**Background**

A firm that runs indoor model-car tracks rents out 1/10 and 1/12 scale on-road cars by the heat. Beginners drive them all day, hit kerbs and hold the steering hard over. The firm needs a low-profile brushless RC servo to steer these cars. It must fit the chassis and steering parts the firm already owns.

**Goals**

- Stall torque of 1.47 N m and a speed of 1,200 deg/s at 8.4 V.
- A steady steering load of 0.49 N m, with stall for seconds only.
- At least 110 degrees of commanded travel, with end stops that withstand stall torque.
- No more than 1 degree of free play at the output.
- Worn gears can be changed at the track's bench with hand tools and no soldering.
- 2,000 servos a year.

**Constraints**

- The chassis opening is 41.5 x 20.5 mm, with M3 screws on a 48 x 10 mm pattern. Below the mounting tabs it is open at the output end for the lead.
- The steering link puts the output axis on the long centre line, 10.9 mm from the middle of the opening.
- Overall height is at most 35 mm to the tip of the output, and mass at most 65 g.
- Existing horns have the 25-tooth, 5.8 mm spline and an M3 centre screw. A 20 mm horn loads the output sideways with 74 N. A sprung link in the car keeps kerb knocks below stall torque.
- The receiver supplies 6.0 to 8.4 V and at most 3.5 A through a three-way plug of 2.54 mm pitch. It commands with pulses of 800 to 2200 microseconds.
- Use is at -10 to 50 °C, in track dust and splashes. No immersion rating is asked.
- The maker is a precision small-parts firm with moulding, sheet metal, machining, gear cutting and electronics assembly, and has suppliers for castings, sintered parts, springs, heat treatment and plating.

The designer's answer:

**What the torque and speed ask of the motor**

1,200 deg/s is 200 rpm. The opening leaves room for an upright motor of about 16 mm diameter. One 14 mm long gives 10.5 mN m at 6.2 A and runs at 47,000 rpm on 8.4 V. Speed allows a ratio of at most 47,000 / 200 = 235. I estimate that a greased train passes 77 %, so torque needs at least 1,470 / (10.5 x 0.77) = 182. I aim between the two.

At stall the half bridges run at a duty of about 0.5, so the receiver gives 6.2 x 0.5 = 3.1 A. The winding then makes 6.2² x 0.6 ohm = 23 W, which it can stand only for seconds.

**Motor upright, gears above it**

The motor stands under a gear deck, with the board beneath it. The stack ends at 31.1 mm. A 20 mm long motor would have torque to spare, but brings the stack to 37.1 mm, over the limit. Laying the motor down fits the height, but needs a right-angle mesh at 44,000 rpm, set by shims. Upright, every mesh is spur and its centre distance is bored into the case.

**Why four meshes**

Three meshes look attractive for friction. The last wheel can have 42 teeth of module 0.4 in this width, against a 9-tooth pinion. To reach even 190:1, the other two wheels then need 56 teeth of module 0.3, 16.8 mm pitch diameter. They fill the width, so their axes must lie on the centre line. That puts the motor either 6 mm past the end of the opening or into the position sensor under the output.

Four meshes fit: 7:23, 11:45, 12:42 and 9:42, together 219.5:1. The first gear sits behind the motor axis and the train folds forward over it. The wheels overlap in plan at different heights; the closest faces, second wheel over third, are 0.25 mm apart. The pinions are shifted outward and the wheels inward by the same amount, which limits undercut and keeps standard centres.

**Which gears must be steel**

At stall the last mesh carries 1.47 / 0.0084 = 175 N. With a form factor of about 0.3, the pinion's roots see 175 / (3.5 x 0.4 x 0.3) = 417 MPa. The output, the third wheel and all three compound pinions are therefore case-hardened 16MnCr5. The second wheel carries at most 21 N, with the motor at full torque and no losses, so it and the first wheel are 7075-T6, which saves mass and inertia. The motor pinion is brass.

All are turned and hobbed. A wheel and a smaller pinion side by side leave no run-out for the hob, so each compound gear is two pieces. The pinion is hobbed right through, its teeth are reduced at one end, and that stub is pressed into a broached wheel with a notch for each tooth. The notches carry the torque; 0.02 mm of interference centres the wheel.

The gears run on fixed 1.5 mm hardened pins. Taken as a point load, the last mesh's 186 N total tooth force bends the third pin with 240 N mm, or about 720 MPa. A 1 mm pin would see over 2,400 MPa.

**Output: horn load, bearings and stops**

Two 6 x 10 x 2.5 mm ball bearings stand 8.4 mm apart between centres. The horn's 74 N acts 4.55 mm above the upper one and loads it with 114 N; the gear adds up to 71 N. Driven against an end stop at stall torque, the stop pin and the gear load it with 201 N instead, so the bearing order asks for a static rating above that. At the spline's root, around the M3 thread, torsion is 62 MPa.

Shaft and wheel are one piece, so the angle between stop pin and sensor slot is machined in. The 2 mm stop pin runs in a half-round pocket of the top cover and meets its ends after 180 degrees. At stall it presses with 1.47 / 0.0063 = 233 N, or about 83 MPa on the aluminium. Commanded travel is 125 degrees, which leaves 27.5 degrees before each stop.

**A case that holds the centres and carries the heat**

A moulded plastic case would hold in the motor's heat and let the pins creep under load. A die casting would still need every seat and pin hole machined, and 2,000 a year does not repay its tool. The three case parts are milled from 6061-T6 and anodised. Inner corners are rounded for the cutters. The deck's bearing seat, pin holes and locating rim are cut in one setting, and so are their partners in the top cover.

Four M2 x 20 screws run from below through both lower parts into the top cover. The tabs have 4.5 mm holes 49 mm apart, which accept M3 screws at 48 mm.

**Sensing, board and lead**

The potentiometer sits directly under the output and turns with it, so the control sees the output itself and not a gear before it. Its D-shaft enters an off-centre slot one way round, and two crush ribs take up the play.

The four-layer board, 15.6 x 36 x 0.8 mm, is etched and reflowed. The motor and the potentiometer plug into it, so the lead's ends are the only wires inside. Soldered motor pins would save four small parts, but then the motor pinion couldn't be changed without an iron. Three sleeve contacts, ordered for 8 A, carry the winding's 6.2 A, and a five-way socket takes the Hall pins. They reach 2.2 and 2.3 mm below the board, where 2.9 mm is free. The controller holds the winding to 6.2 A, a comparator cuts at 7 A, and a thermistor reduces current when the motor is hot. A die-cut gap pad takes heat from the half bridges to the bottom cover, over a die-cut insulating film. The three-core lead leaves through a moulded rubber grommet.

**Keeping dust and splashes out**

A 1 mm O-ring cord sits in a 0.85 mm gap round the shaft. The two case joints have 0.5 mm cords in 0.4 mm steps, and each case screw has its own small O-ring.

**Building and opening it**

The motor, with its pinion on, goes in from below. The lower bearing, pins, output, third gear, first gear and second gear follow from above, then the upper bearing, seals and top cover. Turned over, the servo takes the potentiometer, the board and the bottom cover.

For a gear change, four screws free the top cover and the gears lift off their pins. The motor pinion is pressed on its shaft, so it is changed with the motor. For that the bottom cover comes off, two screws free the board, which unplugs, and two more on the deck free the motor. The potentiometer's ribs are already crushed when an output is replaced, so some play may return there. A new potentiometer, held by one screw, must therefore go in with it.

**Check against the brief**

- Stall torque 1.47 N m: to be tested. The motor gives 10.5 mN m x 219.5 = 2.3 N m before losses, so the train must pass 64 %.
- Speed 1,200 deg/s: to be tested. 47,000 / 219.5 gives 1,285 deg/s before drag, a thin margin. If drag takes over 6.6 %, the ratio must come down.
- Steady 0.49 N m: to be tested for temperature. Even at 64 % efficiency it takes 2.1 A and 2.6 W in the winding.
- Travel: met, 125 degrees against 110.
- Stops at stall torque: met. Even a loss-free 2.3 N m gives 130 MPa, and 6061-T6 yields at about 270 MPa. A full-speed run into them is still to be tested.
- Free play: to be tested. I estimate 0.6 degrees; the last mesh alone gives 0.2.
- Gear change with hand tools and no soldering: met. The output and the three compound gears lift out, and the motor pinion is swapped together with its plug-in motor. The case screws have only about 1.8 mm of full thread in aluminium, so they are limited to 0.15 N m. Frequent opening will wear those threads first. This is still open: the top cover needs thread inserts, not in the model yet, or a tested limit on openings.
- 2,000 a year: the chosen processes suit it; the machining hours per servo are still to be worked out.
- Opening and screw pattern: met, with a 41 x 20 mm body in 41.5 x 20.5 mm. Output position: met, 10.9 mm.
- Height: met, 31.1 mm against 35.
- Mass: to be weighed. With steel gears the pieces add up to about 58 g. The lead's wires add about 4 g and the board's components, as I estimate, 1 g. It is therefore specified at 63 g, only 2 g under the limit.
- Spline, horn screw and 74 N side load: met for the shaft, at 62 MPa against a shear yield of over 300 MPa; the bearing rating is to be confirmed. If the train passes 77 %, the servo stalls at 1.8 N m and a stop puts 243 N on the bearing, so the rating ordered must rise or the current limit fall. The cover's boss ends level with the spline's foot, so the room under the firm's horns is to be tested. If one reaches down more than 3.8 mm, the shaft must be lengthened.
- Supply and plug: met, 3.1 A at stall against 3.5 A. At 6.0 V full stall current would draw 4.3 A, so the controller holds the supply to 3.1 A and torque falls. Command pulses: met by the controller's input range.
- Temperature, dust and splashes: to be tested.

There is no brake. Without power the wheels can turn the servo back.

design.py (build123d, millimetres) builds the pieces and their assembly, and ends with product, the parts list, where each made piece names the folder of its shop programs. Its other words: bodies: what moves as one, the first standing still; joins: how the copies of a body hold; joints: a tree, each at 0 in the pose drawn; stops: copies that meet at the end of a range; couples: gears, screws, belts and cables; cables: drawn only; order: each copy with the way it comes from, and how far; show: about six seconds of the product at work; part_of: the larger machine; yearly: how many are made in a year; spec: the ratings, loads, sizes and flows of such a product; drives: what moves each axis; tolerances: datums, sizes and fits that matter, by piece. Part 1 of 2:

FILE: design.py
"""Low-profile brushless steering servo: machined aluminium case, four spur meshes, 219.5:1."""

import math
from typing import NamedTuple

from build123d import *


# ---------------------------------------------------------------- case, outside
WIDTH, LENGTH, HEIGHT = 20, 41, 26.4  # the height runs to the label pad
CORNER = 1  # chamfer of the upright corners
EDGE = 0.2  # broken edges
LEAD_IN, LEAD_ANGLE = 0.3, 30  # length and slope of the lead-ins
LEAD_RISE = LEAD_IN * math.tan(math.radians(LEAD_ANGLE))
Z_SEAM = 4.6  # bottom cover to middle case
Z_TAB = 19.2  # tab tops, middle case to top cover
TAB_THICK, TAB_WIDTH, TAB_LENGTH, TAB_CORNER = 2.1, 19.5, 54.4, 1.8
MOUNT_PITCH = (10, 49)  # with M3 screws these holes take the standard 10 x 48 servo bay
MOUNT_D, MOUNT_SLOT = 4.5, 2.6

# ---------------------------------------------------------------- gear train
PRESSURE_ANGLE = 20
PINION_BACKLASH, WHEEL_BACKLASH = 0.01, 0.02  # taken off the teeth; together they are the play of a mesh


class Gear(NamedTuple):
    module: float
    teeth: int
    shift: float
    tip_d: float
    width: float
    backlash: float = PINION_BACKLASH


class Cluster(NamedTuple):
    """A pinion pressed into its wheel."""
    pinion: Gear
    wheel: Gear
    bore: float  # of the wheel, between its notches
    driven_from: int  # where the wheel meets its driver, in degrees from +x
    hub: float = 0  # the diameter that it stands on, where the ends of the teeth are relieved


MOTOR_PINION = Gear(0.3, 7, 0.55, 2.94, 1.6)
WHEEL_1 = Gear(0.3, 23, -0.55, 7.14, 1.2, WHEEL_BACKLASH)
PINION_1 = Gear(0.3, 11, 0.4, 4.1, 2.9)
WHEEL_2 = Gear(0.3, 45, -0.4, 13.8, 1.2, WHEEL_BACKLASH)
PINION_2 = Gear(0.3, 12, 0.3, 4.35, 2.9)
WHEEL_3 = Gear(0.3, 42, -0.3, 13, 1.4, WHEEL_BACKLASH)
PINION_3 = Gear(0.4, 9, 0.45, 4.65, 5.6)
OUTPUT_WHEEL = Gear(0.4, 42, -0.45, 17.2, 3.5, WHEEL_BACKLASH)
GEAR_1 = Cluster(PINION_1, WHEEL_1, 3.1, 90)
GEAR_2 = Cluster(PINION_2, WHEEL_2, 3.4, -90)
GEAR_3 = Cluster(PINION_3, WHEEL_3, 3.5, -90, hub=2.8)
NOTCH = 0.15  # depth; each tooth of a pinion's turned-down stub stands in a notch of its wheel
PRESS = 0.02  # interference of the stubs' tips in the notches
TOOTH_RELIEF = 0.3  # keeps the teeth of pinion 3 off the floor of the well
PIN_D = 1.5
PIN_SHORT, PIN_LONG, PIN_ROOM = 6, 10, 0.3  # the room under a pin takes its length's tolerance of 0.25
GEAR_BORE = 1.53  # still runs free when the pressed-on wheel has narrowed it
PIN_PRESS, PIN_SLIP = 1.49, 1.55  # pin holes in the deck and in the top cover
MOTOR_PINION_BORE = 0.985  # tight on the motor's shaft
FLOAT = 0.1  # end play above a gear or bearing


def centres(pinion, wheel):
    return pinion.module * (pinion.teeth + wheel.teeth) / 2


Y_OUT = 10.9
Y_GEAR_3 = Y_OUT - centres(PINION_3, OUTPUT_WHEEL)
Y_GEAR_2 = Y_GEAR_3 - centres(PINION_2, WHEEL_3)
Y_GEAR_1 = Y_GEAR_2 - centres(PINION_1, WHEEL_2)
Y_MOTOR = Y_GEAR_1 + centres(MOTOR_PINION, WHEEL_1)
Z_GEAR_12 = 21.7  # undersides of gears 1 and 2
Z_GEAR_3 = 17.55
Z_OUTPUT_WHEEL = 17.7
Z_MOTOR_PINION = 21.5
Z_PIN_TOPS = (25.7, 25.7, 25.4)  # the pins are pressed in to these heights

# ---------------------------------------------------------------- output
BEARING_BORE, BEARING_D, BEARING_WIDTH = 6, 10, 2.5  # MR106
INNER_RING_D, OUTER_RING_BORE, BALLS, BALL_D, CAGE_THICK = 7, 9, 10, 1.4, 0.3
Z_LOWER_BEARING = 15
LOWER_SEAT_D = BEARING_D - 0.01  # grips its ring; the cover slips over the upper one
Z_UPPER_BEARING = 23.4
Z_SPLINE_TOP = 31.1
COLLAR_D = 7.1
RECESS_R, RECESS_WIDTH, RECESS_DEPTH, RECESS_ARC = 5.25, 2.6, 2, 280  # lightens the output wheel from below
HORN_THREAD, HORN_PITCH, HORN_TAP_DRILL, HORN_THREAD_DEPTH, HORN_DRILL_DEPTH = 3, 0.5, 2.5, 6, 7.5  # M3 horn screw
SPLINE_TEETH, SPLINE_D, SPLINE_ROOT_D, SPLINE_LENGTH, SPLINE_CHAMFER = 25, 5.8, 5.16, 3.8, 0.35  # standard 25T servo horn spline
KEY_WIDTH, KEY_LENGTH, KEY_DEPTH = 2.5, 4.4, 2  # off-centre slot that takes the potentiometer's D-shaft one way round
STOP_PIN_D, STOP_PIN_LENGTH, STOP_RADIUS, STOP_PIN_PROUD = 2, 5, 6.3, 1.9
STOP_PIN_HOLE = STOP_PIN_D - 0.02
OUTPUT_ANGLE = 60  # stop pin from +x; neutral is 90
TRAVEL, COMMANDED = 180, 125
SHAFT_SEAL_CORD = 1

# ---------------------------------------------------------------- middle case
Z_DECK = 20.8
RIM_WIDTH, RIM_LENGTH, RIM_CORNER, RIM_WALL = 17.7, 39.2, 1.5, 0.5
RIM_PLAY, LIP_PLAY = 0.05, 0.1  # a side, in their sockets
SEAL_CORD, SEAL_STEP_WIDTH, SEAL_STEP_DEPTH = 0.5, 0.6, 0.4
SCREW_PITCH = (14.8, 36.2)
SCREW_D, SCREW_THREAD_PITCH, SCREW_CLEAR, SCREW_TAP_DRILL, SCREW_LENGTH = 2, 0.4, 2.2, 1.6, 20
Z_WELL = Z_LOWER_BEARING + BEARING_WIDTH  # floor of the gear well
WELL_START, WELL_CORNER = -4.5, 1.1
WHEEL_ROOM_R = 8.8
MOTOR_WALL_R = 9
RIM_WINDOW = 6.8  # the rim is open where the output wheel comes close
NOTCH_MOUTH, NOTCH_BACK, NOTCH_DEPTH = 8, 4.8, 1.8  # over the motor's edge
PIN_BOSS_D = 3
Z_PIN_BOSS = Z_GEAR_12 - FLOAT / 2
CUP_D, CUP_BORE, Z_CUP, Z_CUP_FLOOR = 4.3, 3.4, 21.8, 20.7  # round the motor screws
MOTOR_ROOM_D = 16.2
BAY_WIDTH, BAY_START, BAY_END, BAY_CORNER, Z_BAY = 17.4, -6.5, 19.4, 2.1, 14.2  # for the potentiometer
BAY_BOSS_R = 1.9
RELIEF_WEB, Z_RELIEF = 4, 16.5  # two pockets in the bay's roof, beside the long pin
BOARD_SCREW_PITCH, BOARD_BOSS_D, BOARD_TAP_DRILL, BOARD_TAP_DEPTH, BOARD_DRILL_DEPTH = 10, 3.6, 1.25, 3.9, 4.6  # two ribs carry the board

# ---------------------------------------------------------------- top cover
Z_FACET, FACET_ANGLE = 21.6, 30
Z_SHOULDER, Z_PLATEAU = 24.4, 26
PLATEAU_WIDTH, PLATEAU_NOSE, PLATEAU_CHAMFER = 17.8, -20.3, 0.4
PAD_WIDTH, PAD_NOSE, PAD_END = 15.8, -18.9, -1.7
NOSE_SWEEP, NOSE_R, NOSE_CORNER = 16, 8, 1.3
LABEL_WIDTH, LABEL_LENGTH, LABEL_CORNER, Y_LABEL, LABEL_THICK, LABEL_PLAY = 14.2, 13.1, 1, -9.2, 0.2, 0.2
RING_R, RING_FLAT_R, Z_RING, Z_RING_EDGE = 8.3, 7, 26.7, 26.25
SPOKES, SPOKE_ROOT, SPOKE_TAPER = 5, 2.7, 17
SCALLOP_R, SCALLOP_CORNER, SCALLOP_ARC, Z_SCALLOP = 6.8, 0.8, 40, 26.2
BOSS_R, Z_BOSS = 5.5, 27.3
Z_WHEEL_ROOF, Z_LOW_ROOF, Z_HIGH_ROOF = 21.5, 23.5, 25
GEAR_ROOM = 0.3  # round the wheels
STOP_ARC_R, ROOF_CORNER, BEARING_BOSS_R = 7.5, 1.05, 5.9
PIN_3_BOSS_SHIFT = 0.4  # keeps that boss clear of wheel 2
SHAFT_SEAL_BORE, SHAFT_HOLE, Z_SHAFT_SEAL_ROOF = 7.7, 6.2, 27
Z_COVER_TAP, Z_COVER_DRILL = 23.5, 24.1

# ---------------------------------------------------------------- bottom cover
FLOOR, LIP_HEIGHT, LIP_WALL = 0.8, 1, 0.6
TRAY_BOSS_R, TRAY_CORNER = 2.6, 1.6
HEAD_BORE, Z_SCREW_SEAT = 4, 2.9
SCREW_GLAND_D = SCREW_D + 2 * SEAL_STEP_WIDTH  # for an O-ring under each head
LEAD_NOTCH_WIDTH, LEAD_NOTCH_DEPTH = 5.6, 2.9
GROMMET_WIDTH, GROMMET_TIP, GROMMET_FLANGE, GROMMET_BOOT = 7.4, 5.8, 0.9, 2.4
GROMMET_SQUEEZE = 0.2  # a side; the notch presses the rubber on to the lead

# ---------------------------------------------------------------- motor, potentiometer, board
MOTOR_D, Z_MOTOR = 16, 19.4
MOTOR_LENGTH = 14  # with its Hall board
SMALL_SCREW_D, SMALL_SCREW_PITCH, SMALL_SCREW_CLEAR = 1.6, 0.35, 1.8  # M1.6, for motor and board
MOTOR_SCREW_PITCH, MOTOR_SCREW_LENGTH, MOTOR_THREAD_DEPTH = 12, 3, 2.4
MOTOR_PILOT_D, MOTOR_PILOT_HEIGHT, MOTOR_SHAFT_D = 4, 1, 1
MAGNET_D, MAGNET_LENGTH, AIR_GAP, MOTOR_END_WALL = 8, 9, 0.25, 2.5
HALL_BOARD_D, HALL_BOARD_THICK = 13, 0.6
PHASE_PINS = [(x, Y_MOTOR - 4.8) for x in (-3, 0, 3)]
HALL_PINS = [(k * 1.27, Y_MOTOR + 5.3) for k in range(-2, 3)]
PHASE_PIN_D, HALL_PIN_D, PIN_TAIL = 0.8, 0.45, 1.6
PHASE_CONTACT_D, PHASE_CONTACT_LENGTH, PHASE_COLLAR_D, PHASE_COLLAR_THICK = 1.8, 3, 2.2, 0.3  # sleeves through the board
HALL_SOCKET_SIZE = (6.4, 2.2, 2.3)  # under the board; the pins enter it through the board
POT_SIZE, POT_HEIGHT, POT_PILOT_D, POT_PILOT_HEIGHT, POT_SHAFT_D = 11, 4.5, 7.5, 0.6, 3
POT_EAR_REACH, POT_EAR_WIDTH, POT_EAR_THICK, POT_SCREW_LENGTH = 7.7, 4.4, 1.2, 4
POT_PILOT_PLAY = 0.1  # a side; the potentiometer centres itself on the output before its screw is tightened
POT_RIB_D, POT_RIB_PITCH, POT_RIB_CRUSH = 0.4, 1.6, 0.04  # two ribs on the shaft's flat are squeezed in the slot and leave no play
POT_PIN_D, POT_PIN_PITCH, POT_PIN_OFFSET, POT_PIN_LENGTH = 0.5, 2, -4.5, 3.8
SOCKET_HEIGHT, SOCKET_TAIL = 4.3, 2  # 2 mm socket strip
BOARD_WIDTH, BOARD_START, BOARD_END, BOARD_CORNER, BOARD_THICK, BOARD_SCREW_LENGTH = 15.6, -18.6, 17.4, 5, 0.8, 4
Z_BOARD = Z_SEAM - BOARD_THICK
POT_PINS = [(POT_PIN_OFFSET, Y_OUT + k * POT_PIN_PITCH) for k in (-1, 0, 1)]
LEAD_PADS = [(k * 2.2, 15.2) for k in (-1, 0, 1)]
PHASE_HOLE, HALL_HOLE, POT_HOLE, LEAD_HOLE = 1.9, 0.7, 0.8, 1
INSULATOR_THICK = 0.1
GAP_PAD_SIZE, GAP_PAD_THICK, GAP_PAD_CORNER, Y_GAP_PAD = (12, 6), 3, 1, -11.6  # under the half bridges
WIRE_D, LEAD_BEND = 1.3, 5.4
Z_LEAD = Z_SEAM - LEAD_NOTCH_DEPTH / 2
PLUG_SIZE, PLUG_PITCH, PLUG_AT = (7.9, 14, 2.7), 2.54, (-16.5, 2)  # JR-type receiver plug

SCREW_PLACES = [(sx * SCREW_PITCH[0] / 2, sy * SCREW_PITCH[1] / 2) for sy in (-1, 1) for sx in (-1, 1)]
MOUNT_PLACES = [(sx * MOUNT_PITCH[0] / 2, sy * MOUNT_PITCH[1] / 2) for sy in (-1, 1) for sx in (-1, 1)]
MOTOR_SCREW_PLACES = [(s * MOTOR_SCREW_PITCH / 2, Y_MOTOR) for s in (-1, 1)]
PIN_PLACES = [(0, Y_GEAR_1), (0, Y_GEAR_2), (0, Y_GEAR_3)]
Y_POT_SCREW = Y_OUT - POT_EAR_REACH
BOARD_SCREW_PLACES = [(s * BOARD_SCREW_PITCH / 2, Y_POT_SCREW) for s in (-1, 1)]
Z_BEARING_ROOF = Z_UPPER_BEARING + BEARING_WIDTH + FLOAT
Z_TOP_2, Z_TOP_3 = Z_GEAR_12 + PINION_2.width, Z_GEAR_3 + PINION_3.width
PINION_ROOM_R, Z_PINION_ROOF = PINION_1.tip_d / 2 + GEAR_ROOM, Z_GEAR_12 + PINION_1.width + FLOAT
ROOF_BOSSES = [((0, Y_GEAR_2), Z_TOP_2 + FLOAT), ((0, Y_GEAR_3 + PIN_3_BOSS_SHIFT), Z_TOP_3 + FLOAT)]  # place and lower face
Z_SOCKET = Z_SEAM + LIP_HEIGHT + FLOAT
# Each gear pin's hole in the deck and in the top cover: place, mouth and end
DECK_PIN_HOLES = list(zip(PIN_PLACES, (Z_PIN_BOSS, Z_PIN_BOSS, Z_WELL), (Z_MOTOR - EDGE, Z_MOTOR - EDGE, Z_PIN_TOPS[2] - PIN_LONG - PIN_ROOM)))
COVER_PIN_HOLES = list(zip(PIN_PLACES, (Z_PINION_ROOF, Z_TOP_2 + FLOAT, Z_TOP_3 + FLOAT), [z + FLOAT for z in Z_PIN_TOPS]))
UP = (Align.CENTER, Align.CENTER, Align.MIN)
DOWN = (Align.CENTER, Align.CENTER, Align.MAX)


def level(z):
    return Plane.XY.offset(z)


def hung(x, y, z):
    """Upside down, with its origin at z."""
    return Location((x, y, z), (180, 0, 0))


def from_below(places):
    """Places as they lie on the board, which is fitted face down."""
    return [(-x, y) for x, y in places]


def gap_toward(direction, wheel):
    return direction + 180 / wheel.teeth


def corners(sketch):
    """The vertices at which an outline has a kink."""
    def kinked(vertex):
        a, b = [e.tangent_at(Vector(vertex)) for e in sketch.edges() if e.distance_to(vertex) < 1e-6][:2]
        return a.cross(b).length > 0.01
    return [v for v in sketch.vertices() if kinked(v)]


# ================================================================ outlines
def case_outline():
    with BuildSketch() as sketch:
        Rectangle(WIDTH, LENGTH)
        chamfer(sketch.vertices(), CORNER)
    return sketch.sketch


def tab_outline():
    with BuildSketch() as sketch:
        Rectangle(TAB_WIDTH, TAB_LENGTH)
        chamfer(sketch.vertices(), TAB_CORNER)
    return sketch.sketch


def mount_holes():
    """Each opens to the end of its tab."""
    with BuildSketch() as sketch:
        with Locations(*MOUNT_PLACES):
            Circle(MOUNT_D / 2)
        with GridLocations(MOUNT_PITCH[0], TAB_LENGTH, 2, 2):
            Rectangle(MOUNT_SLOT, TAB_LENGTH - MOUNT_PITCH[1])
    return sketch.sketch


def rim_outline(grow=0):
    with BuildSketch() as sketch:
        RectangleRounded(RIM_WIDTH + 2 * grow, RIM_LENGTH + 2 * grow, RIM_CORNER + grow)
    return sketch.sketch


def well_outline():
    """The sunk part of the deck, for pinion 3 and the output wheel."""
    with BuildSketch() as sketch:
        with Locations((0, WELL_START)):
            Rectangle(RIM_WIDTH - 2 * RIM_WALL, Y_OUT - WELL_START, align=(Align.CENTER, Align.MIN))
        with Locations((0, Y_MOTOR)):
            Circle(MOTOR_WALL_R, mode=Mode.SUBTRACT)
        fillet(sketch.vertices().group_by(Axis.Y)[0], WELL_CORNER)
        with Locations((0, Y_OUT)):
            Circle(WHEEL_ROOM_R)
    return sketch.sketch


def rim_gaps():
    """Three windows round the output wheel and the notch over the motor."""
    with BuildSketch() as sketch:
        with Locations((0, -RIM_LENGTH / 2)):
            Polygon((NOTCH_MOUTH / 2, 0), (NOTCH_BACK / 2, NOTCH_DEPTH), (-NOTCH_BACK / 2, NOTCH_DEPTH), (-NOTCH_MOUTH / 2, 0),
                    (-NOTCH_MOUTH / 2, -NOTCH_DEPTH), (NOTCH_MOUTH / 2, -NOTCH_DEPTH), align=None)
        fillet(sketch.vertices().group_by(Axis.Y)[-1], WELL_CORNER)
        with Locations((0, Y_OUT)):
            Rectangle(WIDTH + RIM_WINDOW, RIM_WINDOW)
            Rectangle(RIM_WINDOW, WIDTH / 2 + RIM_WINDOW / 2, align=(Align.CENTER, Align.MIN))
    return sketch.sketch


def bay_outline():
    with BuildSketch() as sketch:
        with Locations((0, BAY_START)):
            Rectangle(BAY_WIDTH, BAY_END - BAY_START, align=(Align.CENTER, Align.MIN))
        with Locations(*SCREW_PLACES[2:]):
            Circle(BAY_BOSS_R, mode=Mode.SUBTRACT)
        with Locations(*[(2 * x, y) for x, y in BOARD_SCREW_PLACES]):
            SlotCenterToCenter(BOARD_SCREW_PITCH, BOARD_BOSS_D, mode=Mode.SUBTRACT)
        fillet(corners(sketch), BAY_CORNER)
    return sketch.sketch


def relief_outline():
    length = Y_POT_SCREW - BOARD_BOSS_D / 2 - BAY_START
    with BuildSketch() as sketch:
        with Locations((0, BAY_START + length / 2)), GridLocations((BAY_WIDTH + RELIEF_WEB) / 2, 0, 2, 1):
            RectangleRounded((BAY_WIDTH - RELIEF_WEB) / 2, length, BAY_CORNER)
    return sketch.sketch


def tray_outline():
    with BuildSketch() as sketch:
        Rectangle(RIM_WIDTH - 2 * LIP_WALL, RIM_LENGTH - 2 * LIP_WALL)
        with Locations(*SCREW_PLACES):
            Circle(TRAY_BOSS_R, mode=Mode.SUBTRACT)
        fillet(corners(sketch), TRAY_CORNER)
    return sketch.sketch


def shield_outline(width, nose, end):
    """Straight sides and a blunt nose toward the motor end."""
    shoulder = nose + width / 2 * math.tan(math.radians(NOSE_SWEEP))
    with BuildSketch() as sketch:
        Polygon((0, nose), (width / 2, shoulder), (width / 2, end), (-width / 2, end), (-width / 2, shoulder), align=None)
        tip, shoulders, _ = sketch.vertices().group_by(Axis.Y)
        fillet(shoulders, NOSE_CORNER)
        fillet(sketch.vertices().group_by(Axis.Y)[0], NOSE_R)
    return sketch.sketch


def plateau_outline():
    shield = shield_outline(PLATEAU_WIDTH, PLATEAU_NOSE, Y_OUT)
    with BuildSketch() as sketch:
        add(shield)
        with Locations((0, Y_OUT)):
            Circle(PLATEAU_WIDTH / 2)
    return sketch.sketch


def pad_outline():
    shield = shield_outline(PAD_WIDTH, PAD_NOSE, PAD_END)
    with BuildSketch() as sketch:
        add(shield)
        fillet(sketch.vertices().group_by(Axis.Y)[-1], NOSE_CORNER)
    return sketch.sketch


def label_outline(grow=0):
    with BuildSketch() as sketch:
        RectangleRounded(LABEL_WIDTH + 2 * grow, LABEL_LENGTH + 2 * grow, LABEL_CORNER + grow)
    return sketch.sketch


def scallop_outline():
    """The gaps between the spokes of the ring, about the output axis; one spoke points to +y."""
    reach = RING_R + 2
    taper = math.tan(math.radians(SPOKE_TAPER))
    foot, head = SPOKE_ROOT / 2 + taper, SPOKE_ROOT / 2 - (reach + 1 - SCALLOP_R) * taper
    with BuildSketch() as sketch:
        Circle(reach)
        Circle(SCALLOP_R, mode=Mode.SUBTRACT)
        with PolarLocations(0, SPOKES, start_angle=90):
            Polygon((SCALLOP_R - 1, -foot), (reach + 1, -head), (reach + 1, head), (SCALLOP_R - 1, foot), align=None, mode=Mode.SUBTRACT)
        fillet([v for v in corners(sketch) if Vector(v).length < RING_R], SCALLOP_CORNER)
    return sketch.sketch


def low_roof_outline():
    """Room in the top cover for the wheels, the motor screws and the stop pin, whose travel ends at the two straight walls."""
    wheel_2, wheel_3 = WHEEL_2.tip_d / 2 + GEAR_ROOM, WHEEL_3.tip_d / 2 + GEAR_ROOM
    with BuildSketch() as sketch:
        with Locations((0, Y_OUT)):
            Circle(STOP_ARC_R)
        with Locations((0, Y_OUT - STOP_PIN_D / 2)):
            Rectangle(WIDTH, WIDTH, align=(Align.CENTER, Align.MAX), mode=Mode.SUBTRACT)
        fillet(sketch.vertices().group_by(Axis.Y)[0], ROOF_CORNER)
        with Locations((0, Y_OUT)):
            Circle(BEARING_D / 2 + GEAR_ROOM)
        with Locations((0, Y_GEAR_3)):
            Circle(wheel_3)
        with Locations((0, Y_GEAR_2)):
            Circle(wheel_2)
        with Locations((0, Y_GEAR_1)):
            Circle(WHEEL_1.tip_d / 2 + GEAR_ROOM)
        with Locations((0, Y_MOTOR)):
            SlotCenterToCenter(MOTOR_SCREW_PITCH, CUP_D + 2 * GEAR_ROOM)
    return sketch.sketch


def high_roof_outline():
    """Room in the top cover over wheels 2 and 3."""
    with BuildSketch() as sketch:
        with Locations((0, Y_GEAR_2)):
            Circle(WHEEL_2.tip_d / 2 + GEAR_ROOM)
        with Locations((0, Y_GEAR_3)):
            Circle(WHEEL_3.tip_d / 2 + GEAR_ROOM)
        with Locations((0, Y_OUT)):
            Circle(BEARING_BOSS_R, mode=Mode.SUBTRACT)
        fillet([v for v in corners(sketch) if v.Y > Y_GEAR_3 + PIN_BOSS_D], ROOF_CORNER)
    return sketch.sketch


def board_outline(grow=0):
    with BuildSketch() as sketch:
        with Locations((0, (BOARD_START + BOARD_END) / 2)):
            Rectangle(BOARD_WIDTH + 2 * grow, BOARD_END - BOARD_START + 2 * grow)
        chamfer(sketch.vertices(), BOARD_CORNER)
    return sketch.sketch


def key_outline():
    with BuildSketch() as sketch:
        with Locations((0, (KEY_WIDTH - POT_SHAFT_D) / 2)):
            SlotOverall(KEY_LENGTH, KEY_WIDTH)
    return sketch.sketch


def recess_outline():
    """It leaves the stop pin, on +x, in full metal."""
    with BuildSketch() as sketch:
        with BuildLine(mode=Mode.PRIVATE) as middle:
            CenterArc((0, 0), RECESS_R, 180 - RECESS_ARC / 2, RECESS_ARC)
        SlotArc(middle.wire(), RECESS_WIDTH)
    return sketch.sketch


def tooth_outline(gear):
    """Involute teeth with round roots, the first tooth on +x."""
    alpha = math.radians(PRESSURE_ANGLE)
    pitch_r = gear.module * gear.teeth / 2
    base_r, tip_r = pitch_r * math.cos(alpha), gear.tip_d / 2
    root_r = pitch_r - gear.module * (1.25 - gear.shift)
    foot_r = max(base_r, root_r + gear.module / 5)
    thickness = gear.module * (math.pi / 2 + 2 * gear.shift * math.tan(alpha)) - gear.backlash

    def half_angle(r):
        roll = math.acos(min(base_r / r, 1))
        return thickness / (2 * pitch_r) + math.tan(alpha) - alpha - math.tan(roll) + roll

    def point(r, angle):
        return r * math.cos(angle), r * math.sin(angle)

    radii = [foot_r + (tip_r - foot_r) * f for f in (0, 0.15, 0.4, 0.7, 1)]
    step = 2 * math.pi / gear.teeth
    with BuildSketch() as sketch:
        with BuildLine():
            for middle in (k * step for k in range(gear.teeth)):
                rising = [point(r, middle - half_angle(r)) for r in radii]
                falling = [point(r, middle + half_angle(r)) for r in reversed(radii)]
                Spline(*rising)
                ThreePointArc(rising[-1], point(tip_r, middle), falling[0])
                Spline(*falling)
                ThreePointArc(falling[-1], point(root_r, middle + step / 2), point(foot_r, middle + step - half_angle(foot_r)))
        make_face()
    return sketch.sketch


def notched_bore(gear):
    """A wheel's bore with a notch for each tooth of its pinion."""
    teeth = tooth_outline(gear.pinion)
    with BuildSketch() as sketch:
        add(teeth, rotation=90 - gap_toward(gear.driven_from, gear.wheel))
        Circle(gear.bore / 2 + NOTCH, mode=Mode.INTERSECT)
        Circle(gear.bore / 2)
    return sketch.sketch


def led_hole(d, depth):
    """A flat-ended hole down from the origin, with a lead-in at its mouth."""
    with BuildPart() as hole:
        Cylinder(d / 2, depth, align=DOWN)
        Cone(d / 2, d / 2 + LEAD_RISE, LEAD_IN, align=DOWN)
    return hole.part


def rims(part, z, radius):
    """The circular edges of one radius at one height."""
    return [e for e in part.edges().filter_by(GeomType.CIRCLE) if abs(e.radius - radius) < 1e-4 and abs(e.arc_center.Z - z) < 1e-4]


# ================================================================ case
def make_middle_case():
    with BuildPart() as case:
        extrude(level(Z_TAB) * tab_outline(), -TAB_THICK)
        chamfer(case.edges().group_by(Axis.Z)[-1], EDGE)
        extrude(level(Z_TAB) * mount_holes(), -TAB_THICK, mode=Mode.SUBTRACT)
        extrude(level(Z_SEAM) * case_outline(), Z_TAB - Z_SEAM)

        # gear deck
        extrude(level(Z_TAB) * rim_outline(), Z_DECK - Z_TAB)
        deck = case.faces().sort_by(Axis.Z)[-1]
        chamfer(deck.edges(), LEAD_RISE, LEAD_IN, reference=deck)
        extrude(level(Z_WELL) * well_outline(), Z_DECK - Z_WELL, mode=Mode.SUBTRACT)
        extrude(level(Z_TAB) * rim_gaps(), Z_DECK - Z_TAB, mode=Mode.SUBTRACT)
        with BuildSketch(level(Z_DECK)), Locations(*PIN_PLACES[:2]):
            Circle(PIN_BOSS_D / 2)
        extrude(amount=Z_PIN_BOSS - Z_DECK)
        with BuildSketch(level(Z_DECK)), Locations(*MOTOR_SCREW_PLACES):
            Circle(CUP_D / 2)
        extrude(amount=Z_CUP - Z_DECK)

        # underside: seal step, socket for the lip, bay, motor room and the board's two seats
        extrude(level(Z_SEAM) * rim_outline(SEAL_STEP_WIDTH), SEAL_STEP_DEPTH, mode=Mode.SUBTRACT)
        extrude(level(Z_SEAM) * rim_outline(LIP_PLAY), Z_SOCKET - Z_SEAM, mode=Mode.SUBTRACT)
        extrude(level(Z_SEAM) * bay_outline(), Z_BAY - Z_SEAM, mode=Mode.SUBTRACT)
        with Locations((0, Y_MOTOR, Z_SEAM)):
            Cylinder(MOTOR_ROOM_D / 2, Z_MOTOR - Z_SEAM, align=UP, mode=Mode.SUBTRACT)
        extrude(level(Z_BAY) * relief_outline(), Z_RELIEF - Z_BAY, mode=Mode.SUBTRACT)
        with Locations(*[(x, y, Z_SEAM) for x, y in BOARD_SCREW_PLACES]):
            Cylinder(BOARD_BOSS_D / 2, Z_SOCKET - Z_SEAM, align=UP)
            Cylinder(SMALL_SCREW_D / 2, BOARD_TAP_DEPTH, align=UP, mode=Mode.SUBTRACT)
            Cylinder(BOARD_TAP_DRILL / 2, BOARD_DRILL_DEPTH, align=UP, mode=Mode.SUBTRACT)

        # seats and holes
        with Locations((0, Y_OUT, Z_WELL)):
            add(led_hole(LOWER_SEAT_D, BEARING_WIDTH), mode=Mode.SUBTRACT)
            Hole(POT_PILOT_D / 2)
        with Locations((0, Y_MOTOR)):
            Hole(MOTOR_PILOT_D / 2)
        for place, mouth, end in DECK_PIN_HOLES:
            with Locations((*place, mouth)):
                add(led_hole(PIN_PRESS, mouth - end), mode=Mode.SUBTRACT)
        with Locations(*[(x, y, Z_CUP) for x, y in MOTOR_SCREW_PLACES]):
            CounterBoreHole(SMALL_SCREW_CLEAR / 2, CUP_BORE / 2, Z_CUP - Z_CUP_FLOOR)
        with Locations(*SCREW_PLACES):
            Hole(SCREW_CLEAR / 2)
        with Locations((0, Y_POT_SCREW)):
            Hole(SCREW_D / 2)  # M2
    return case.part


def make_top_cover():
    with BuildPart() as cover:
        extrude(level(Z_TAB) * case_outline(), Z_SHOULDER - Z_TAB)
        chamfer(cover.edges().group_by(Axis.Z)[-1], EDGE)
        lean = math.tan(math.radians(FACET_ANGLE)) * math.sqrt(2)
        for sx in (-1, 1):
            for sy in (-1, 1):
                facet = Plane((sx * WIDTH / 2, sy * (LENGTH / 2 - CORNER), Z_FACET), z_dir=(sx, sy, lean))
                split(bisect_by=facet, keep=Keep.BOTTOM)

        # plateau and label pad
        extrude(level(Z_SHOULDER) * plateau_outline(), Z_PLATEAU - Z_SHOULDER)
        chamfer(cover.edges().group_by(Axis.Z)[-1], PLATEAU_CHAMFER)
        extrude(level(Z_PLATEAU) * pad_outline(), HEIGHT - Z_PLATEAU)
        chamfer(cover.edges().group_by(Axis.Z)[-1], EDGE)
        extrude(Pos(0, Y_LABEL, HEIGHT) * label_outline(), -LABEL_THICK, mode=Mode.SUBTRACT)
        chamfer(cover.faces().sort_by(Axis.Z)[-1].inner_wires()[0].edges(), EDGE / 2)

        # spoked ring and boss round the output
        output_axis = Axis((0, Y_OUT, 0), (0, 0, 1))
        with BuildSketch(Plane.XZ.offset(-Y_OUT)):
            Polygon((0, Z_PLATEAU), (RING_R, Z_PLATEAU), (RING_R, Z_RING_EDGE), (RING_FLAT_R, Z_RING), (BOSS_R, Z_RING),
                    (BOSS_R, Z_BOSS - EDGE), (BOSS_R - EDGE, Z_BOSS), (0, Z_BOSS), align=None)
        revolve(axis=output_axis)
        extrude(Pos(0, Y_OUT, Z_SCALLOP) * scallop_outline(), Z_BOSS - Z_SCALLOP, mode=Mode.SUBTRACT)
        for k in range(SPOKES):
            start = math.radians(-90 - SCALLOP_ARC / 2 + k * 360 / SPOKES)
            with BuildSketch(Plane((0, Y_OUT, 0), x_dir=(math.cos(start), math.sin(start), 0), z_dir=(math.sin(start), -math.cos(start), 0))):
                with Locations((SCALLOP_R, Z_RING)):
                    Polygon((-2 * EDGE, EDGE), (EDGE, -2 * EDGE), (EDGE, EDGE), align=None)
            revolve(axis=output_axis, revolution_arc=SCALLOP_ARC, mode=Mode.SUBTRACT)

        # inside: seal step, socket for the deck, gear rooms, pin bosses
        extrude(level(Z_TAB) * rim_outline(SEAL_STEP_WIDTH), SEAL_STEP_DEPTH, mode=Mode.SUBTRACT)
        extrude(level(Z_TAB) * rim_outline(RIM_PLAY), Z_DECK + FLOAT - Z_TAB, mode=Mode.SUBTRACT)
        with Locations((0, Y_OUT, Z_TAB)):
            Cylinder(WHEEL_ROOM_R, Z_WHEEL_ROOF - Z_TAB, align=UP, mode=Mode.SUBTRACT)
        extrude(level(Z_TAB) * low_roof_outline(), Z_LOW_ROOF - Z_TAB, mode=Mode.SUBTRACT)
        extrude(level(Z_TAB) * high_roof_outline(), Z_HIGH_ROOF - Z_TAB, mode=Mode.SUBTRACT)
        with Locations((0, Y_GEAR_1, Z_TAB)):
            Cylinder(PINION_ROOM_R, Z_PINION_ROOF - Z_TAB, align=UP, mode=Mode.SUBTRACT)
        for place, z in ROOF_BOSSES:
            with Locations((*place, z)):
                Cylinder(PIN_BOSS_D / 2, Z_HIGH_ROOF - z, align=UP)
        for place, mouth, end in COVER_PIN_HOLES:
            with Locations(hung(*place, mouth)):
                add(led_hole(PIN_SLIP, end - mouth), mode=Mode.SUBTRACT)

        # bearing seat, O-ring groove, shaft hole and M2 threads
        with Locations(hung(0, Y_OUT, Z_LOW_ROOF)):
            add(led_hole(BEARING_D, Z_BEARING_ROOF - Z_LOW_ROOF), mode=Mode.SUBTRACT)
            CounterBoreHole(SHAFT_HOLE / 2, SHAFT_SEAL_BORE / 2, Z_SHAFT_SEAL_ROOF - Z_LOW_ROOF)
        chamfer(rims(cover.part, Z_BEARING_ROOF, SHAFT_SEAL_BORE / 2), LEAD_IN)
        for d, end in ((SCREW_D, Z_COVER_TAP), (SCREW_TAP_DRILL, Z_COVER_DRILL)):
            with BuildSketch(level(Z_TAB)), Locations(*SCREW_PLACES):
                Circle(d / 2)
            extrude(amount=end - Z_TAB, mode=Mode.SUBTRACT)
    return cover.part


def make_bottom_cover():
    with BuildPart() as cover:
        extrude(case_outline(), Z_SEAM)
        chamfer(cover.edges().group_by(Axis.Z)[0], EDGE)

        # lip, tray, lead notch and screw seats
        extrude(level(Z_SEAM) * rim_outline(), LIP_HEIGHT)
        lip = cover.faces().sort_by(Axis.Z)[-1]
        chamfer(lip.edges(), LEAD_RISE, LEAD_IN, reference=lip)
        extrude(level(FLOOR) * tray_outline(), Z_SOCKET, mode=Mode.SUBTRACT)
        with Locations((0, LENGTH / 2, Z_SEAM - LEAD_NOTCH_DEPTH)):
            Box(LEAD_NOTCH_WIDTH, LEAD_NOTCH_WIDTH, Z_SOCKET, align=UP, mode=Mode.SUBTRACT)
        with Locations(*[Location((x, y, 0), (180, 0, 0)) for x, y in SCREW_PLACES]):
            CounterBoreHole(SCREW_CLEAR / 2, HEAD_BORE / 2, Z_SCREW_SEAT)
            Hole(SCREW_GLAND_D / 2, Z_SCREW_SEAT + SEAL_STEP_DEPTH)
    return cover.part


def make_label_plate():
    with BuildPart() as plate:
        extrude(label_outline(-LABEL_PLAY), LABEL_THICK)
    return plate.part


# ================================================================ gears
def stub_profile(gear):
    """Radius and height of a pinion's stub, which starts at z = 0; the full teeth are the shoulder that the wheel stops on."""
    stub = (gear.bore + PRESS) / 2 + NOTCH
    return [(stub - LEAD_RISE, 0), (stub, LEAD_IN), (stub, gear.wheel.width)]


def stepped_pinion(gear):
    teeth = gear.pinion
    with BuildPart() as pinion:
        extrude(tooth_outline(teeth), teeth.width)
        with BuildSketch(Plane.XZ):
            Polygon(*stub_profile(gear), (teeth.tip_d, gear.wheel.width), (teeth.tip_d, 0), align=None)
            if gear.hub:
                reach = teeth.tip_d - gear.hub / 2
                Polygon((gear.hub / 2, teeth.width), (reach, teeth.width - 2 * TOOTH_RELIEF), (reach, teeth.width), align=None)
        revolve(axis=Axis.Z, mode=Mode.SUBTRACT)
        with Locations(Location((0, 0, teeth.width)), hung(0, 0, 0)):
            add(led_hole(GEAR_BORE, teeth.width), mode=Mode.SUBTRACT)
    return pinion.part


def notched_wheel(gear):
    with BuildPart() as wheel:
        extrude(tooth_outline(gear.wheel), gear.wheel.width)
        extrude(notched_bore(gear), gear.wheel.width, mode=Mode.SUBTRACT)
    return wheel.part


def make_motor_pinion():
    with BuildPart() as pinion:
        extrude(tooth_outline(MOTOR_PINION), MOTOR_PINION.width)
        with Locations(hung(0, 0, 0)):
            add(led_hole(MOTOR_PINION_BORE, MOTOR_PINION.width), mode=Mode.SUBTRACT)
    return pinion.part


def make_pinion_1():
    return stepped_pinion(GEAR_1)


def make_pinion_2():
    return stepped_pinion(GEAR_2)


def make_pinion_3():
    return stepped_pinion(GEAR_3)


def make_wheel_1():
    return notched_wheel(GEAR_1)


def make_wheel_2():
    return notched_wheel(GEAR_2)


def make_wheel_3():
    return notched_wheel(GEAR_3)


def shaft_profile(stock=0):
    """Radius and height of the output shaft's outline without its wheel, from its lower end up; stock is left on the journals."""
    journal, collar, tip = BEARING_BORE / 2 + stock, COLLAR_D / 2, SPLINE_D / 2
    spline_foot = Z_SPLINE_TOP - SPLINE_LENGTH
    points = [(BEARING_BORE / 2 - LEAD_IN, Z_LOWER_BEARING), (journal, Z_LOWER_BEARING + LEAD_IN + stock), (journal, Z_WELL), (collar, Z_WELL),
              (collar, Z_UPPER_BEARING), (journal, Z_UPPER_BEARING), (journal, spline_foot - LEAD_IN),
              (tip, spline_foot), (tip, Z_SPLINE_TOP - SPLINE_CHAMFER), (tip - SPLINE_CHAMFER, Z_SPLINE_TOP)]
    return [(r, z - Z_LOWER_BEARING) for r, z in points]


SHAFT_LENGTH, WHEEL_FOOT = Z_SPLINE_TOP - Z_LOWER_BEARING, Z_OUTPUT_WHEEL - Z_LOWER_BEARING
WHEEL_TOP = WHEEL_FOOT + OUTPUT_WHEEL.width


def make_output_shaft():
    """One piece with its wheel, so that the stop pin's angle to the potentiometer's slot is machined in."""
    flank = (BEARING_BORE - SPLINE_ROOT_D) / 2
    with BuildPart() as shaft:
        with BuildSketch(Plane.XZ):
            Polygon((0, 0), *shaft_profile(), (0, SHAFT_LENGTH), align=None)
        revolve(axis=Axis.Z)

        # wheel
        extrude(level(WHEEL_FOOT) * tooth_outline(OUTPUT_WHEEL), OUTPUT_WHEEL.width)
        extrude(level(WHEEL_FOOT) * recess_outline(), RECESS_DEPTH, mode=Mode.SUBTRACT)
        with Locations((STOP_RADIUS, 0)):
            Hole(STOP_PIN_HOLE / 2)

        # spline and thread for the horn
        with BuildSketch(level(SHAFT_LENGTH)), PolarLocations(SPLINE_ROOT_D / 2, SPLINE_TEETH):
            Polygon((0, 0), (flank, -flank), (flank, flank), align=None)
        extrude(amount=-SPLINE_LENGTH, mode=Mode.SUBTRACT)
        with Locations((0, 0, SHAFT_LENGTH)):
            CounterSinkHole(HORN_THREAD / 2, HORN_THREAD / 2 + EDGE, HORN_THREAD_DEPTH, counter_sink_angle=90)
            Hole(HORN_TAP_DRILL / 2, HORN_DRILL_DEPTH)

        # slot for the potentiometer
        extrude(key_outline(), KEY_DEPTH, mode=Mode.SUBTRACT)
        end = shaft.faces().sort_by(Axis.Z)[0]
        chamfer(end.inner_wires()[0].edges(), LEAD_RISE, LEAD_IN, reference=end)
    return shaft.part


# ================================================================ board and soft pieces
def make_control_board():
    with BuildPart() as board:
        extrude(board_outline(), BOARD_THICK)
        for places, d in ((PHASE_PINS, PHASE_HOLE), (HALL_PINS, HALL_HOLE), (POT_PINS, POT_HOLE), (LEAD_PADS, LEAD_HOLE), (BOARD_SCREW_PLACES, SMALL_SCREW_CLEAR)):
            with Locations(*from_below(places)):
                Hole(d / 2)
    return board.part


def make_insulator():
    with BuildPart() as sheet:
        extrude(board_outline(), INSULATOR_THICK)
    return sheet.part


def gap_pad_outline():
    with BuildSketch() as sketch:
        RectangleRounded(*GAP_PAD_SIZE, GAP_PAD_CORNER)
    return sketch.sketch


def make_thermal_pad():
    with BuildPart() as pad:
        extrude(gap_pad_outline(), GAP_PAD_THICK)
    return pad.part


GROMMET_WALL = (LENGTH - RIM_LENGTH) / 2 + LIP_WALL


def lead_slot():
    """The section of the three-core ribbon."""
    with BuildSketch(Plane.XZ) as sketch:
        with GridLocations(WIRE_D, 0, 3, 1):
            Circle(WIRE_D / 2)
        Rectangle(2 * WIRE_D, WIRE_D / 2)
    return sketch.sketch


def make_grommet():
    """The origin lies on the lead's axis, in the outer face of the end wall."""
    neck, flange, inside = LEAD_NOTCH_WIDTH / 2 + GROMMET_SQUEEZE, GROMMET_WIDTH / 2, -GROMMET_WALL - GROMMET_FLANGE
    half = [(flange, inside), (flange, -GROMMET_WALL), (neck, -GROMMET_WALL), (neck, 0), (flange, 0), (flange, GROMMET_FLANGE), (GROMMET_TIP / 2, GROMMET_BOOT)]
    with BuildPart() as grommet:
        with BuildSketch() as plan:
            Polygon(*half, *[(-x, y) for x, y in reversed(half)], align=None)
            ends = plan.vertices().group_by(Axis.Y)
            fillet(ends[0] + ends[-1], GROMMET_FLANGE / 2)
        extrude(amount=LEAD_NOTCH_DEPTH / 2 + GROMMET_SQUEEZE, both=True)
        extrude(lead_slot(), GROMMET_WIDTH, both=True, mode=Mode.SUBTRACT)
    return grommet.part


# ================================================================ bought parts
def make_motor_stator():
    """Can, winding and Hall board with their pins; the origin lies in the front face"""
    with BuildPart() as stator:
        Cylinder(MOTOR_D / 2, MOTOR_LENGTH - HALL_BOARD_THICK, align=DOWN)
        chamfer(stator.edges().filter_by(GeomType.CIRCLE), 2 * EDGE)
        Cylinder(MOTOR_PILOT_D / 2, MOTOR_PILOT_HEIGHT, align=UP)
        chamfer(stator.edges().group_by(Axis.Z)[-1], LEAD_IN)
        Cylinder(HALL_BOARD_D / 2, MOTOR_LENGTH, align=DOWN)
        z_tips = Z_BOARD - PIN_TAIL - Z_MOTOR
        for places, d in ((PHASE_PINS, PHASE_PIN_D), (HALL_PINS, HALL_PIN_D)):
            with BuildSketch(level(-MOTOR_LENGTH)), Locations(*[(x, y - Y_MOTOR) for x, y in places]):
                Circle(d / 2)
            extrude(amount=z_tips + MOTOR_LENGTH)
            chamfer(rims(stator.part, z_tips, d / 2), d / 3)
        with Locations((0, 0, -MOTOR_END_WALL + AIR_GAP)):
            Cylinder(MAGNET_D / 2 + AIR_GAP, MAGNET_LENGTH + 2 * AIR_GAP, align=DOWN, mode=Mode.SUBTRACT)
        with Locations((0, 0, MOTOR_PILOT_HEIGHT)):
            Hole(MOTOR_SHAFT_D / 2 + 0.02)  # open at the back, where the shaft is propped while the pinion is pressed on
        with GridLocations(MOTOR_SCREW_PITCH, 0, 2, 1):
            Hole(SMALL_SCREW_D / 2, MOTOR_THREAD_DEPTH)
    return stator.part


def make_motor_rotor():
    tip = Z_MOTOR_PINION + MOTOR_PINION.width - Z_MOTOR
    with BuildPart() as rotor:
        with Locations((0, 0, tip)):
            Cylinder(MOTOR_SHAFT_D / 2, tip + MOTOR_LENGTH - FLOAT, align=DOWN)
        with Locations((0, 0, -MOTOR_END_WALL)):
            Cylinder(MAGNET_D / 2, MAGNET_LENGTH, align=DOWN)
    return rotor.part


def make_pot_body():
    """The origin lies in the mounting face"""
    with BuildPart() as body:
        Box(POT_SIZE, POT_SIZE, POT_HEIGHT, align=DOWN)
        chamfer(body.edges().filter_by(Axis.Z), 1.5)
        Cylinder(POT_PILOT_D / 2 - POT_PILOT_PLAY, POT_PILOT_HEIGHT, align=UP)
        chamfer(body.edges().group_by(Axis.Z)[-1], LEAD_IN)
        with BuildSketch():
            with Locations((0, -POT_EAR_REACH / 2)):
                SlotCenterToCenter(POT_EAR_REACH, POT_EAR_WIDTH, rotation=90)
            with Locations((0, -POT_EAR_REACH)):
                Circle(SCREW_CLEAR / 2, mode=Mode.SUBTRACT)
        extrude(amount=-POT_EAR_THICK)
        with Locations(*[(x, y - Y_OUT, -POT_HEIGHT) for x, y in POT_PINS]):
            Cylinder(POT_PIN_D / 2, POT_PIN_LENGTH, align=DOWN)
        chamfer(body.edges().group_by(Axis.Z)[0], POT_PIN_D / 3)
        with Locations((0, 0, POT_PILOT_HEIGHT)):
            Hole(POT_SHAFT_D / 2 + 0.02, POT_HEIGHT)
        with Locations((0, 0, -POT_EAR_THICK)):
            Cylinder(POT_PILOT_D / 2 + FLOAT, POT_EAR_THICK + FLOAT, align=DOWN, mode=Mode.SUBTRACT)
    return body.part


def make_pot_shaft():
    """Wiper disc and D-shaft with its two crush ribs"""
    tip, flank = Z_LOWER_BEARING + KEY_DEPTH - LEAD_IN - Z_BAY, KEY_WIDTH - POT_SHAFT_D / 2
    with BuildPart() as shaft:
        with Locations((0, 0, POT_PILOT_HEIGHT)):
            Cylinder(POT_SHAFT_D / 2, POT_HEIGHT - FLOAT, align=DOWN)
        with Locations((0, 0, -POT_EAR_THICK - FLOAT / 2)):
            Cylinder(POT_PILOT_D / 2, POT_EAR_THICK, align=DOWN)
        with BuildSketch():
            Circle(POT_SHAFT_D / 2)
            with Locations((0, flank - FLOAT / 2)):
                Rectangle(POT_SHAFT_D, POT_SHAFT_D, align=(Align.CENTER, Align.MIN), mode=Mode.SUBTRACT)
        extrude(amount=tip)
        chamfer(shaft.edges().group_by(Axis.Z)[-1], LEAD_IN)
        with Locations((0, flank + POT_RIB_CRUSH - POT_RIB_D / 2)), GridLocations(POT_RIB_PITCH, 0, 2, 1):
            Cylinder(POT_RIB_D / 2, tip - LEAD_IN - FLOAT, align=UP)
    return shaft.part


def make_socket():
    """Three contacts with funnels, along y; the origin lies in the face that stands on the board"""
    with BuildPart() as socket:
        Box(POT_PIN_PITCH, 3 * POT_PIN_PITCH, SOCKET_HEIGHT, align=UP)
        with GridLocations(0, POT_PIN_PITCH, 1, 3):
            Cylinder(POT_PIN_D / 2, SOCKET_TAIL, align=DOWN)
        with Locations((0, 0, SOCKET_HEIGHT)), GridLocations(0, POT_PIN_PITCH, 1, 3):
            CounterSinkHole(POT_PIN_D / 2, POT_PIN_D / 2 + 2 * EDGE, POT_PIN_LENGTH, counter_sink_angle=2 * LEAD_ANGLE)
    return socket.part


def make_phase_contact():
    """Sleeve with a spring clip for one phase pin; the origin lies under its collar, which stands on the board"""
    with BuildPart() as contact:
        Cylinder(PHASE_COLLAR_D / 2, PHASE_COLLAR_THICK, align=UP)
        Cylinder(PHASE_CONTACT_D / 2, PHASE_CONTACT_LENGTH, align=DOWN)
        with Locations((0, 0, PHASE_COLLAR_THICK)):
            CounterSinkHole(PHASE_PIN_D / 2, PHASE_PIN_D / 2 + EDGE, counter_sink_angle=2 * LEAD_ANGLE)
    return contact.part


def make_hall_socket():
    """Five contacts along x; the origin lies in the face that is soldered to the board's underside"""
    with BuildPart() as socket:
        Box(*HALL_SOCKET_SIZE, align=DOWN)
        with Locations(*[(x, 0) for x, _ in HALL_PINS]):
            CounterSinkHole(HALL_PIN_D / 2, HALL_HOLE / 2, counter_sink_angle=2 * LEAD_ANGLE)
    return socket.part


def make_inner_ring():
    with BuildPart() as ring:
        Cylinder(INNER_RING_D / 2, BEARING_WIDTH, align=UP)
        Hole(BEARING_BORE / 2)
    return ring.part


def make_outer_ring():
    """With the balls in their ribbon cage."""
    with BuildPart() as ring:
        Cylinder(BEARING_D / 2, BEARING_WIDTH, align=UP)
        chamfer(ring.edges().filter_by(GeomType.CIRCLE), FLOAT)
        Hole(OUTER_RING_BORE / 2)
        with Locations((0, 0, BEARING_WIDTH / 2)):
            Cylinder(OUTER_RING_BORE / 2, CAGE_THICK)
            with PolarLocations((OUTER_RING_BORE + INNER_RING_D) / 4, BALLS):
                Sphere(BALL_D / 2)
        Hole(INNER_RING_D / 2 + 0.02)
    return ring.part


def make_dowel(d, length):
    with BuildPart() as dowel:
        Cylinder(d / 2, length, align=UP)
        chamfer(dowel.edges().filter_by(GeomType.CIRCLE), d / 10)
    return dowel.part


def make_pan_screw(d, length):
    """ISO 7045, with its cross recess."""
    head = 0.8 * d
    with BuildPart() as screw:
        Cylinder(d, head, align=UP)
        fillet(screw.edges().group_by(Axis.Z)[-1], head / 2)
        Cylinder(d / 2, length, align=DOWN)
        chamfer(screw.edges().group_by(Axis.Z)[0], d / 8)
        for plane in (Plane.XZ, Plane.YZ):
            with BuildSketch(plane):
                Polygon((-d / 5, head / 3), (d / 5, head / 3), (0.6 * d, head), (-0.6 * d, head), align=None)
            extrude(amount=d / 8, both=True, mode=Mode.SUBTRACT)
    return screw.part

def make_case_screw():
    """ISO 4762 M2"""
    with BuildPart() as screw:
        Cylinder(1.9, SCREW_D, align=UP)
        chamfer(screw.edges().group_by(Axis.Z)[-1], 0.15)
        Cylinder(SCREW_D / 2, SCREW_LENGTH, align=DOWN)
        chamfer(screw.edges().group_by(Axis.Z)[0], SCREW_D / 8)
        with BuildSketch(level(SCREW_D)):
            RegularPolygon(0.75, 6, major_radius=False)
        extrude(amount=-1.1, mode=Mode.SUBTRACT)
    return screw.part


def make_o_ring(bore, cord):
    with BuildPart() as seal:
        Torus((bore + cord) / 2, cord / 2)
    return seal.part


def make_case_seal():
    """An O-ring as it lies, stretched round the rim or the lip."""
    path = rim_outline(SEAL_CORD / 2).wire()
    with BuildPart() as seal:
        with BuildSketch(Plane(path @ 0, z_dir=path % 0)):
            Circle(SEAL_CORD / 2)
        sweep(path=path)
    return seal.part


def make_plug():
    """Three sockets toward -y, two keying bevels"""
    width, length, height = PLUG_SIZE
    with BuildPart() as plug:
        Box(width, length, height, align=UP)
        chamfer(plug.edges().filter_by(Axis.Y).group_by(Axis.Z)[-1], 0.6)
        with BuildSketch(Plane((0, -length / 2, height / 2), x_dir=(1, 0, 0), z_dir=(0, 1, 0))), GridLocations(PLUG_PITCH, 0, 3, 1):
            Rectangle(0.9, 0.9)
        extrude(amount=length / 2, mode=Mode.SUBTRACT)
    return plug.part


# ================================================================ placing
def on_axis(y, z, angle=0):
    return Location((0, y, z), (0, 0, angle))


def stub_up(y, z):
    """A pinion with its stub on top and a tooth toward +y."""
    return Location((0, y, z), (180, 0, -90))


def ratio(pinion, wheel):
    return -wheel.teeth / pinion.teeth


Z_STOP_PIN = Z_OUTPUT_WHEEL + OUTPUT_WHEEL.width + STOP_PIN_PROUD - STOP_PIN_LENGTH


# The lead is 300 long; its first 45 are drawn
def lead_wire(k):
    """From its pad through the grommet and round the far corner to the plug"""
    x, z_plug, y_bend = k * WIRE_D, PLUG_SIZE[2] / 2, LENGTH / 2 + GROMMET_BOOT
    pad_x, pad_y = LEAD_PADS[k + 1]
    points = [((pad_x, pad_y, Z_LEAD), (0, 1, 0)), ((x, LENGTH / 2 - GROMMET_WALL - GROMMET_FLANGE, Z_LEAD), (0, 1, 0)), ((x, y_bend, Z_LEAD), (0, 1, 0)),
              ((-LEAD_BEND, y_bend + LEAD_BEND + x, Z_LEAD), (-1, 0, 0)), ((PLUG_AT[0] + LEAD_BEND, y_bend + LEAD_BEND + x, Z_LEAD), (-1, 0, 0)),
              ((PLUG_AT[0] - x, y_bend, z_plug), (0, -1, 0)),
              ((PLUG_AT[0] - k * PLUG_PITCH, PLUG_AT[1] + PLUG_SIZE[1] / 2, z_plug), (0, -1, 0))]
    return [["frame", point, way] for point, way in points]


if __name__ == "__main__":
    inner_ring, outer_ring, case_seal, case_screw = make_inner_ring(), make_outer_ring(), make_case_seal(), make_case_screw()
    gear_pin, screw_seal, phase_contact = make_dowel(PIN_D, PIN_SHORT), make_o_ring(SCREW_D, SEAL_CORD), make_phase_contact()
    motor_screw, board_screw = make_pan_screw(SMALL_SCREW_D, MOTOR_SCREW_LENGTH), make_pan_screw(SMALL_SCREW_D, BOARD_SCREW_LENGTH)
    assembly = Compound(children=[
        Location((0, 0, 0)) * make_middle_case(),  # Middle case-1
        Location((0, 0, 0)) * make_top_cover(),  # Top cover-1
        Location((0, 0, 0)) * make_bottom_cover(),  # Bottom cover-1
        Location((0, Y_LABEL, HEIGHT - LABEL_THICK)) * make_label_plate(),  # Label plate-1
        *[hung(x, y, Z_SCREW_SEAT) * case_screw for x, y in SCREW_PLACES],  # Case screw
        *[Location((x, y, Z_SCREW_SEAT + SEAL_STEP_DEPTH / 2)) * screw_seal for x, y in SCREW_PLACES],  # Screw seal
        *[Location((0, 0, z + SEAL_STEP_DEPTH / 2)) * case_seal for z in (Z_TAB, Z_SEAM)],  # Case seal
        on_axis(Y_MOTOR, Z_MOTOR) * make_motor_stator(),  # Motor stator-1
        on_axis(Y_MOTOR, Z_MOTOR) * make_motor_rotor(),  # Motor rotor-1
        *[Location((x, y, Z_CUP_FLOOR)) * motor_screw for x, y in MOTOR_SCREW_PLACES],  # Motor screw
        on_axis(Y_MOTOR, Z_MOTOR_PINION, -90) * make_motor_pinion(),  # Motor pinion-1
        *[Location((x, y, z - PIN_SHORT)) * gear_pin for (x, y), z in zip(PIN_PLACES[:2], Z_PIN_TOPS)],  # Gear pin
        on_axis(Y_GEAR_3, Z_PIN_TOPS[2] - PIN_LONG) * make_dowel(PIN_D, PIN_LONG),  # Long gear pin-1
        on_axis(Y_GEAR_1, Z_GEAR_12, gap_toward(GEAR_1.driven_from, WHEEL_1)) * make_wheel_1(),  # First wheel-1
        on_axis(Y_GEAR_1, Z_GEAR_12, 90) * make_pinion_1(),  # First pinion-1
        on_axis(Y_GEAR_2, Z_TOP_2 - WHEEL_2.width, gap_toward(GEAR_2.driven_from, WHEEL_2)) * make_wheel_2(),  # Second wheel-1
        stub_up(Y_GEAR_2, Z_TOP_2) * make_pinion_2(),  # Second pinion-1
        on_axis(Y_GEAR_3, Z_TOP_3 - WHEEL_3.width, gap_toward(GEAR_3.driven_from, WHEEL_3)) * make_wheel_3(),  # Third wheel-1
        stub_up(Y_GEAR_3, Z_TOP_3) * make_pinion_3(),  # Third pinion-1
        on_axis(Y_OUT, Z_LOWER_BEARING, OUTPUT_ANGLE) * make_output_shaft(),  # Output shaft-1
        on_axis(Y_OUT, Z_STOP_PIN, OUTPUT_ANGLE) * Pos(STOP_RADIUS, 0) * make_dowel(STOP_PIN_D, STOP_PIN_LENGTH),  # Stop pin-1
        *[on_axis(Y_OUT, z) * inner_ring for z in (Z_LOWER_BEARING, Z_UPPER_BEARING)],  # Bearing inner ring
        *[on_axis(Y_OUT, z) * outer_ring for z in (Z_LOWER_BEARING, Z_UPPER_BEARING)],  # Bearing outer ring
        on_axis(Y_OUT, Z_SHAFT_SEAL_ROOF - (SHAFT_SEAL_CORD + FLOAT) / 2) * make_o_ring(BEARING_BORE, SHAFT_SEAL_CORD),  # Shaft seal-1
        on_axis(Y_OUT, Z_BAY) * make_pot_body(),  # Potentiometer body-1
        on_axis(Y_OUT, Z_BAY, OUTPUT_ANGLE) * make_pot_shaft(),  # Potentiometer shaft-1
        hung(0, Y_POT_SCREW, Z_BAY - POT_EAR_THICK) * make_pan_screw(SCREW_D, POT_SCREW_LENGTH),  # Potentiometer screw-1
        Location((0, 0, Z_SEAM), (0, 180, 0)) * make_control_board(),  # Control board-1
        Location((*POT_PINS[1], Z_SEAM)) * make_socket(),  # Potentiometer socket-1
        *[Location((x, y, Z_SEAM)) * phase_contact for x, y in PHASE_PINS],  # Phase contact
        Location((*HALL_PINS[2], Z_BOARD)) * make_hall_socket(),  # Hall socket-1
        *[hung(x, y, Z_BOARD) * board_screw for x, y in BOARD_SCREW_PLACES],  # Board screw
        Location((0, 0, FLOOR)) * make_insulator(),  # Insulator-1
        Location((0, Y_GAP_PAD, FLOOR + INSULATOR_THICK)) * make_thermal_pad(),  # Thermal pad-1
        Location((0, LENGTH / 2, Z_LEAD)) * make_grommet(),  # Grommet-1
        Location((*PLUG_AT, 0)) * make_plug(),  # Plug-1
    ])

GEAR_STEEL = "case-hardening steel 16MnCr5"
CASE_ALLOY, WHEEL_ALLOY, FOIL = "aluminium 6061-T6", "aluminium 7075-T6", "aluminium 1050-H14"
ANODISED = "#2a2a2e anodised aluminium"
MOTOR = "brushless motor 16 x 14 with Hall sensors, 8.4 V, 47000 rpm, 0.6 ohm, 10.5 mN m at 6.2 A"
POTENTIOMETER = "servo potentiometer 5k linear, 11 mm, 220 degrees, D-shaft with crush ribs, pins at 2 mm"
SOCKET = "socket strip 1 x 3, 2 mm pitch, 4.3 high, gold-plated contacts, 1 A"
PHASE_CONTACT = "sleeve contact for 0.8 mm pins, 3.3 long, gold-plated, 8 A"
HALL_SOCKET = "socket strip 1 x 5, 1.27 mm pitch, 2.3 high, entered through the board, gold-plated contacts, 1 A"
BEARING = "ball bearing MR106, 6 x 10 x 2.5, static rating above 201 N"
STALL_TORQUE, SPEED = 1.47, 1200
VOLTS, STALL_AMPS, TRIP_AMPS, STALL_DUTY = 8.4, 6.2, 7, 0.5  # in the winding; at stall the supply gives amps times duty, 3.1 A
GREASE = "synthetic PAO grease with PTFE, NLGI 2, 0.2 g on all teeth, gear pins, thrust faces and O-rings"
ABOVE, BELOW = [0, 0, 1], [0, 0, -1]
NEUTRAL = 90 - OUTPUT_ANGLE
PIN_POSITION = 0.025  # pin holes, bearing seat and rim or socket are cut in one setting
SEAT_BAND = 0.012  # on the stubs; it leaves 0.01 to 0.03 of interference in the notches
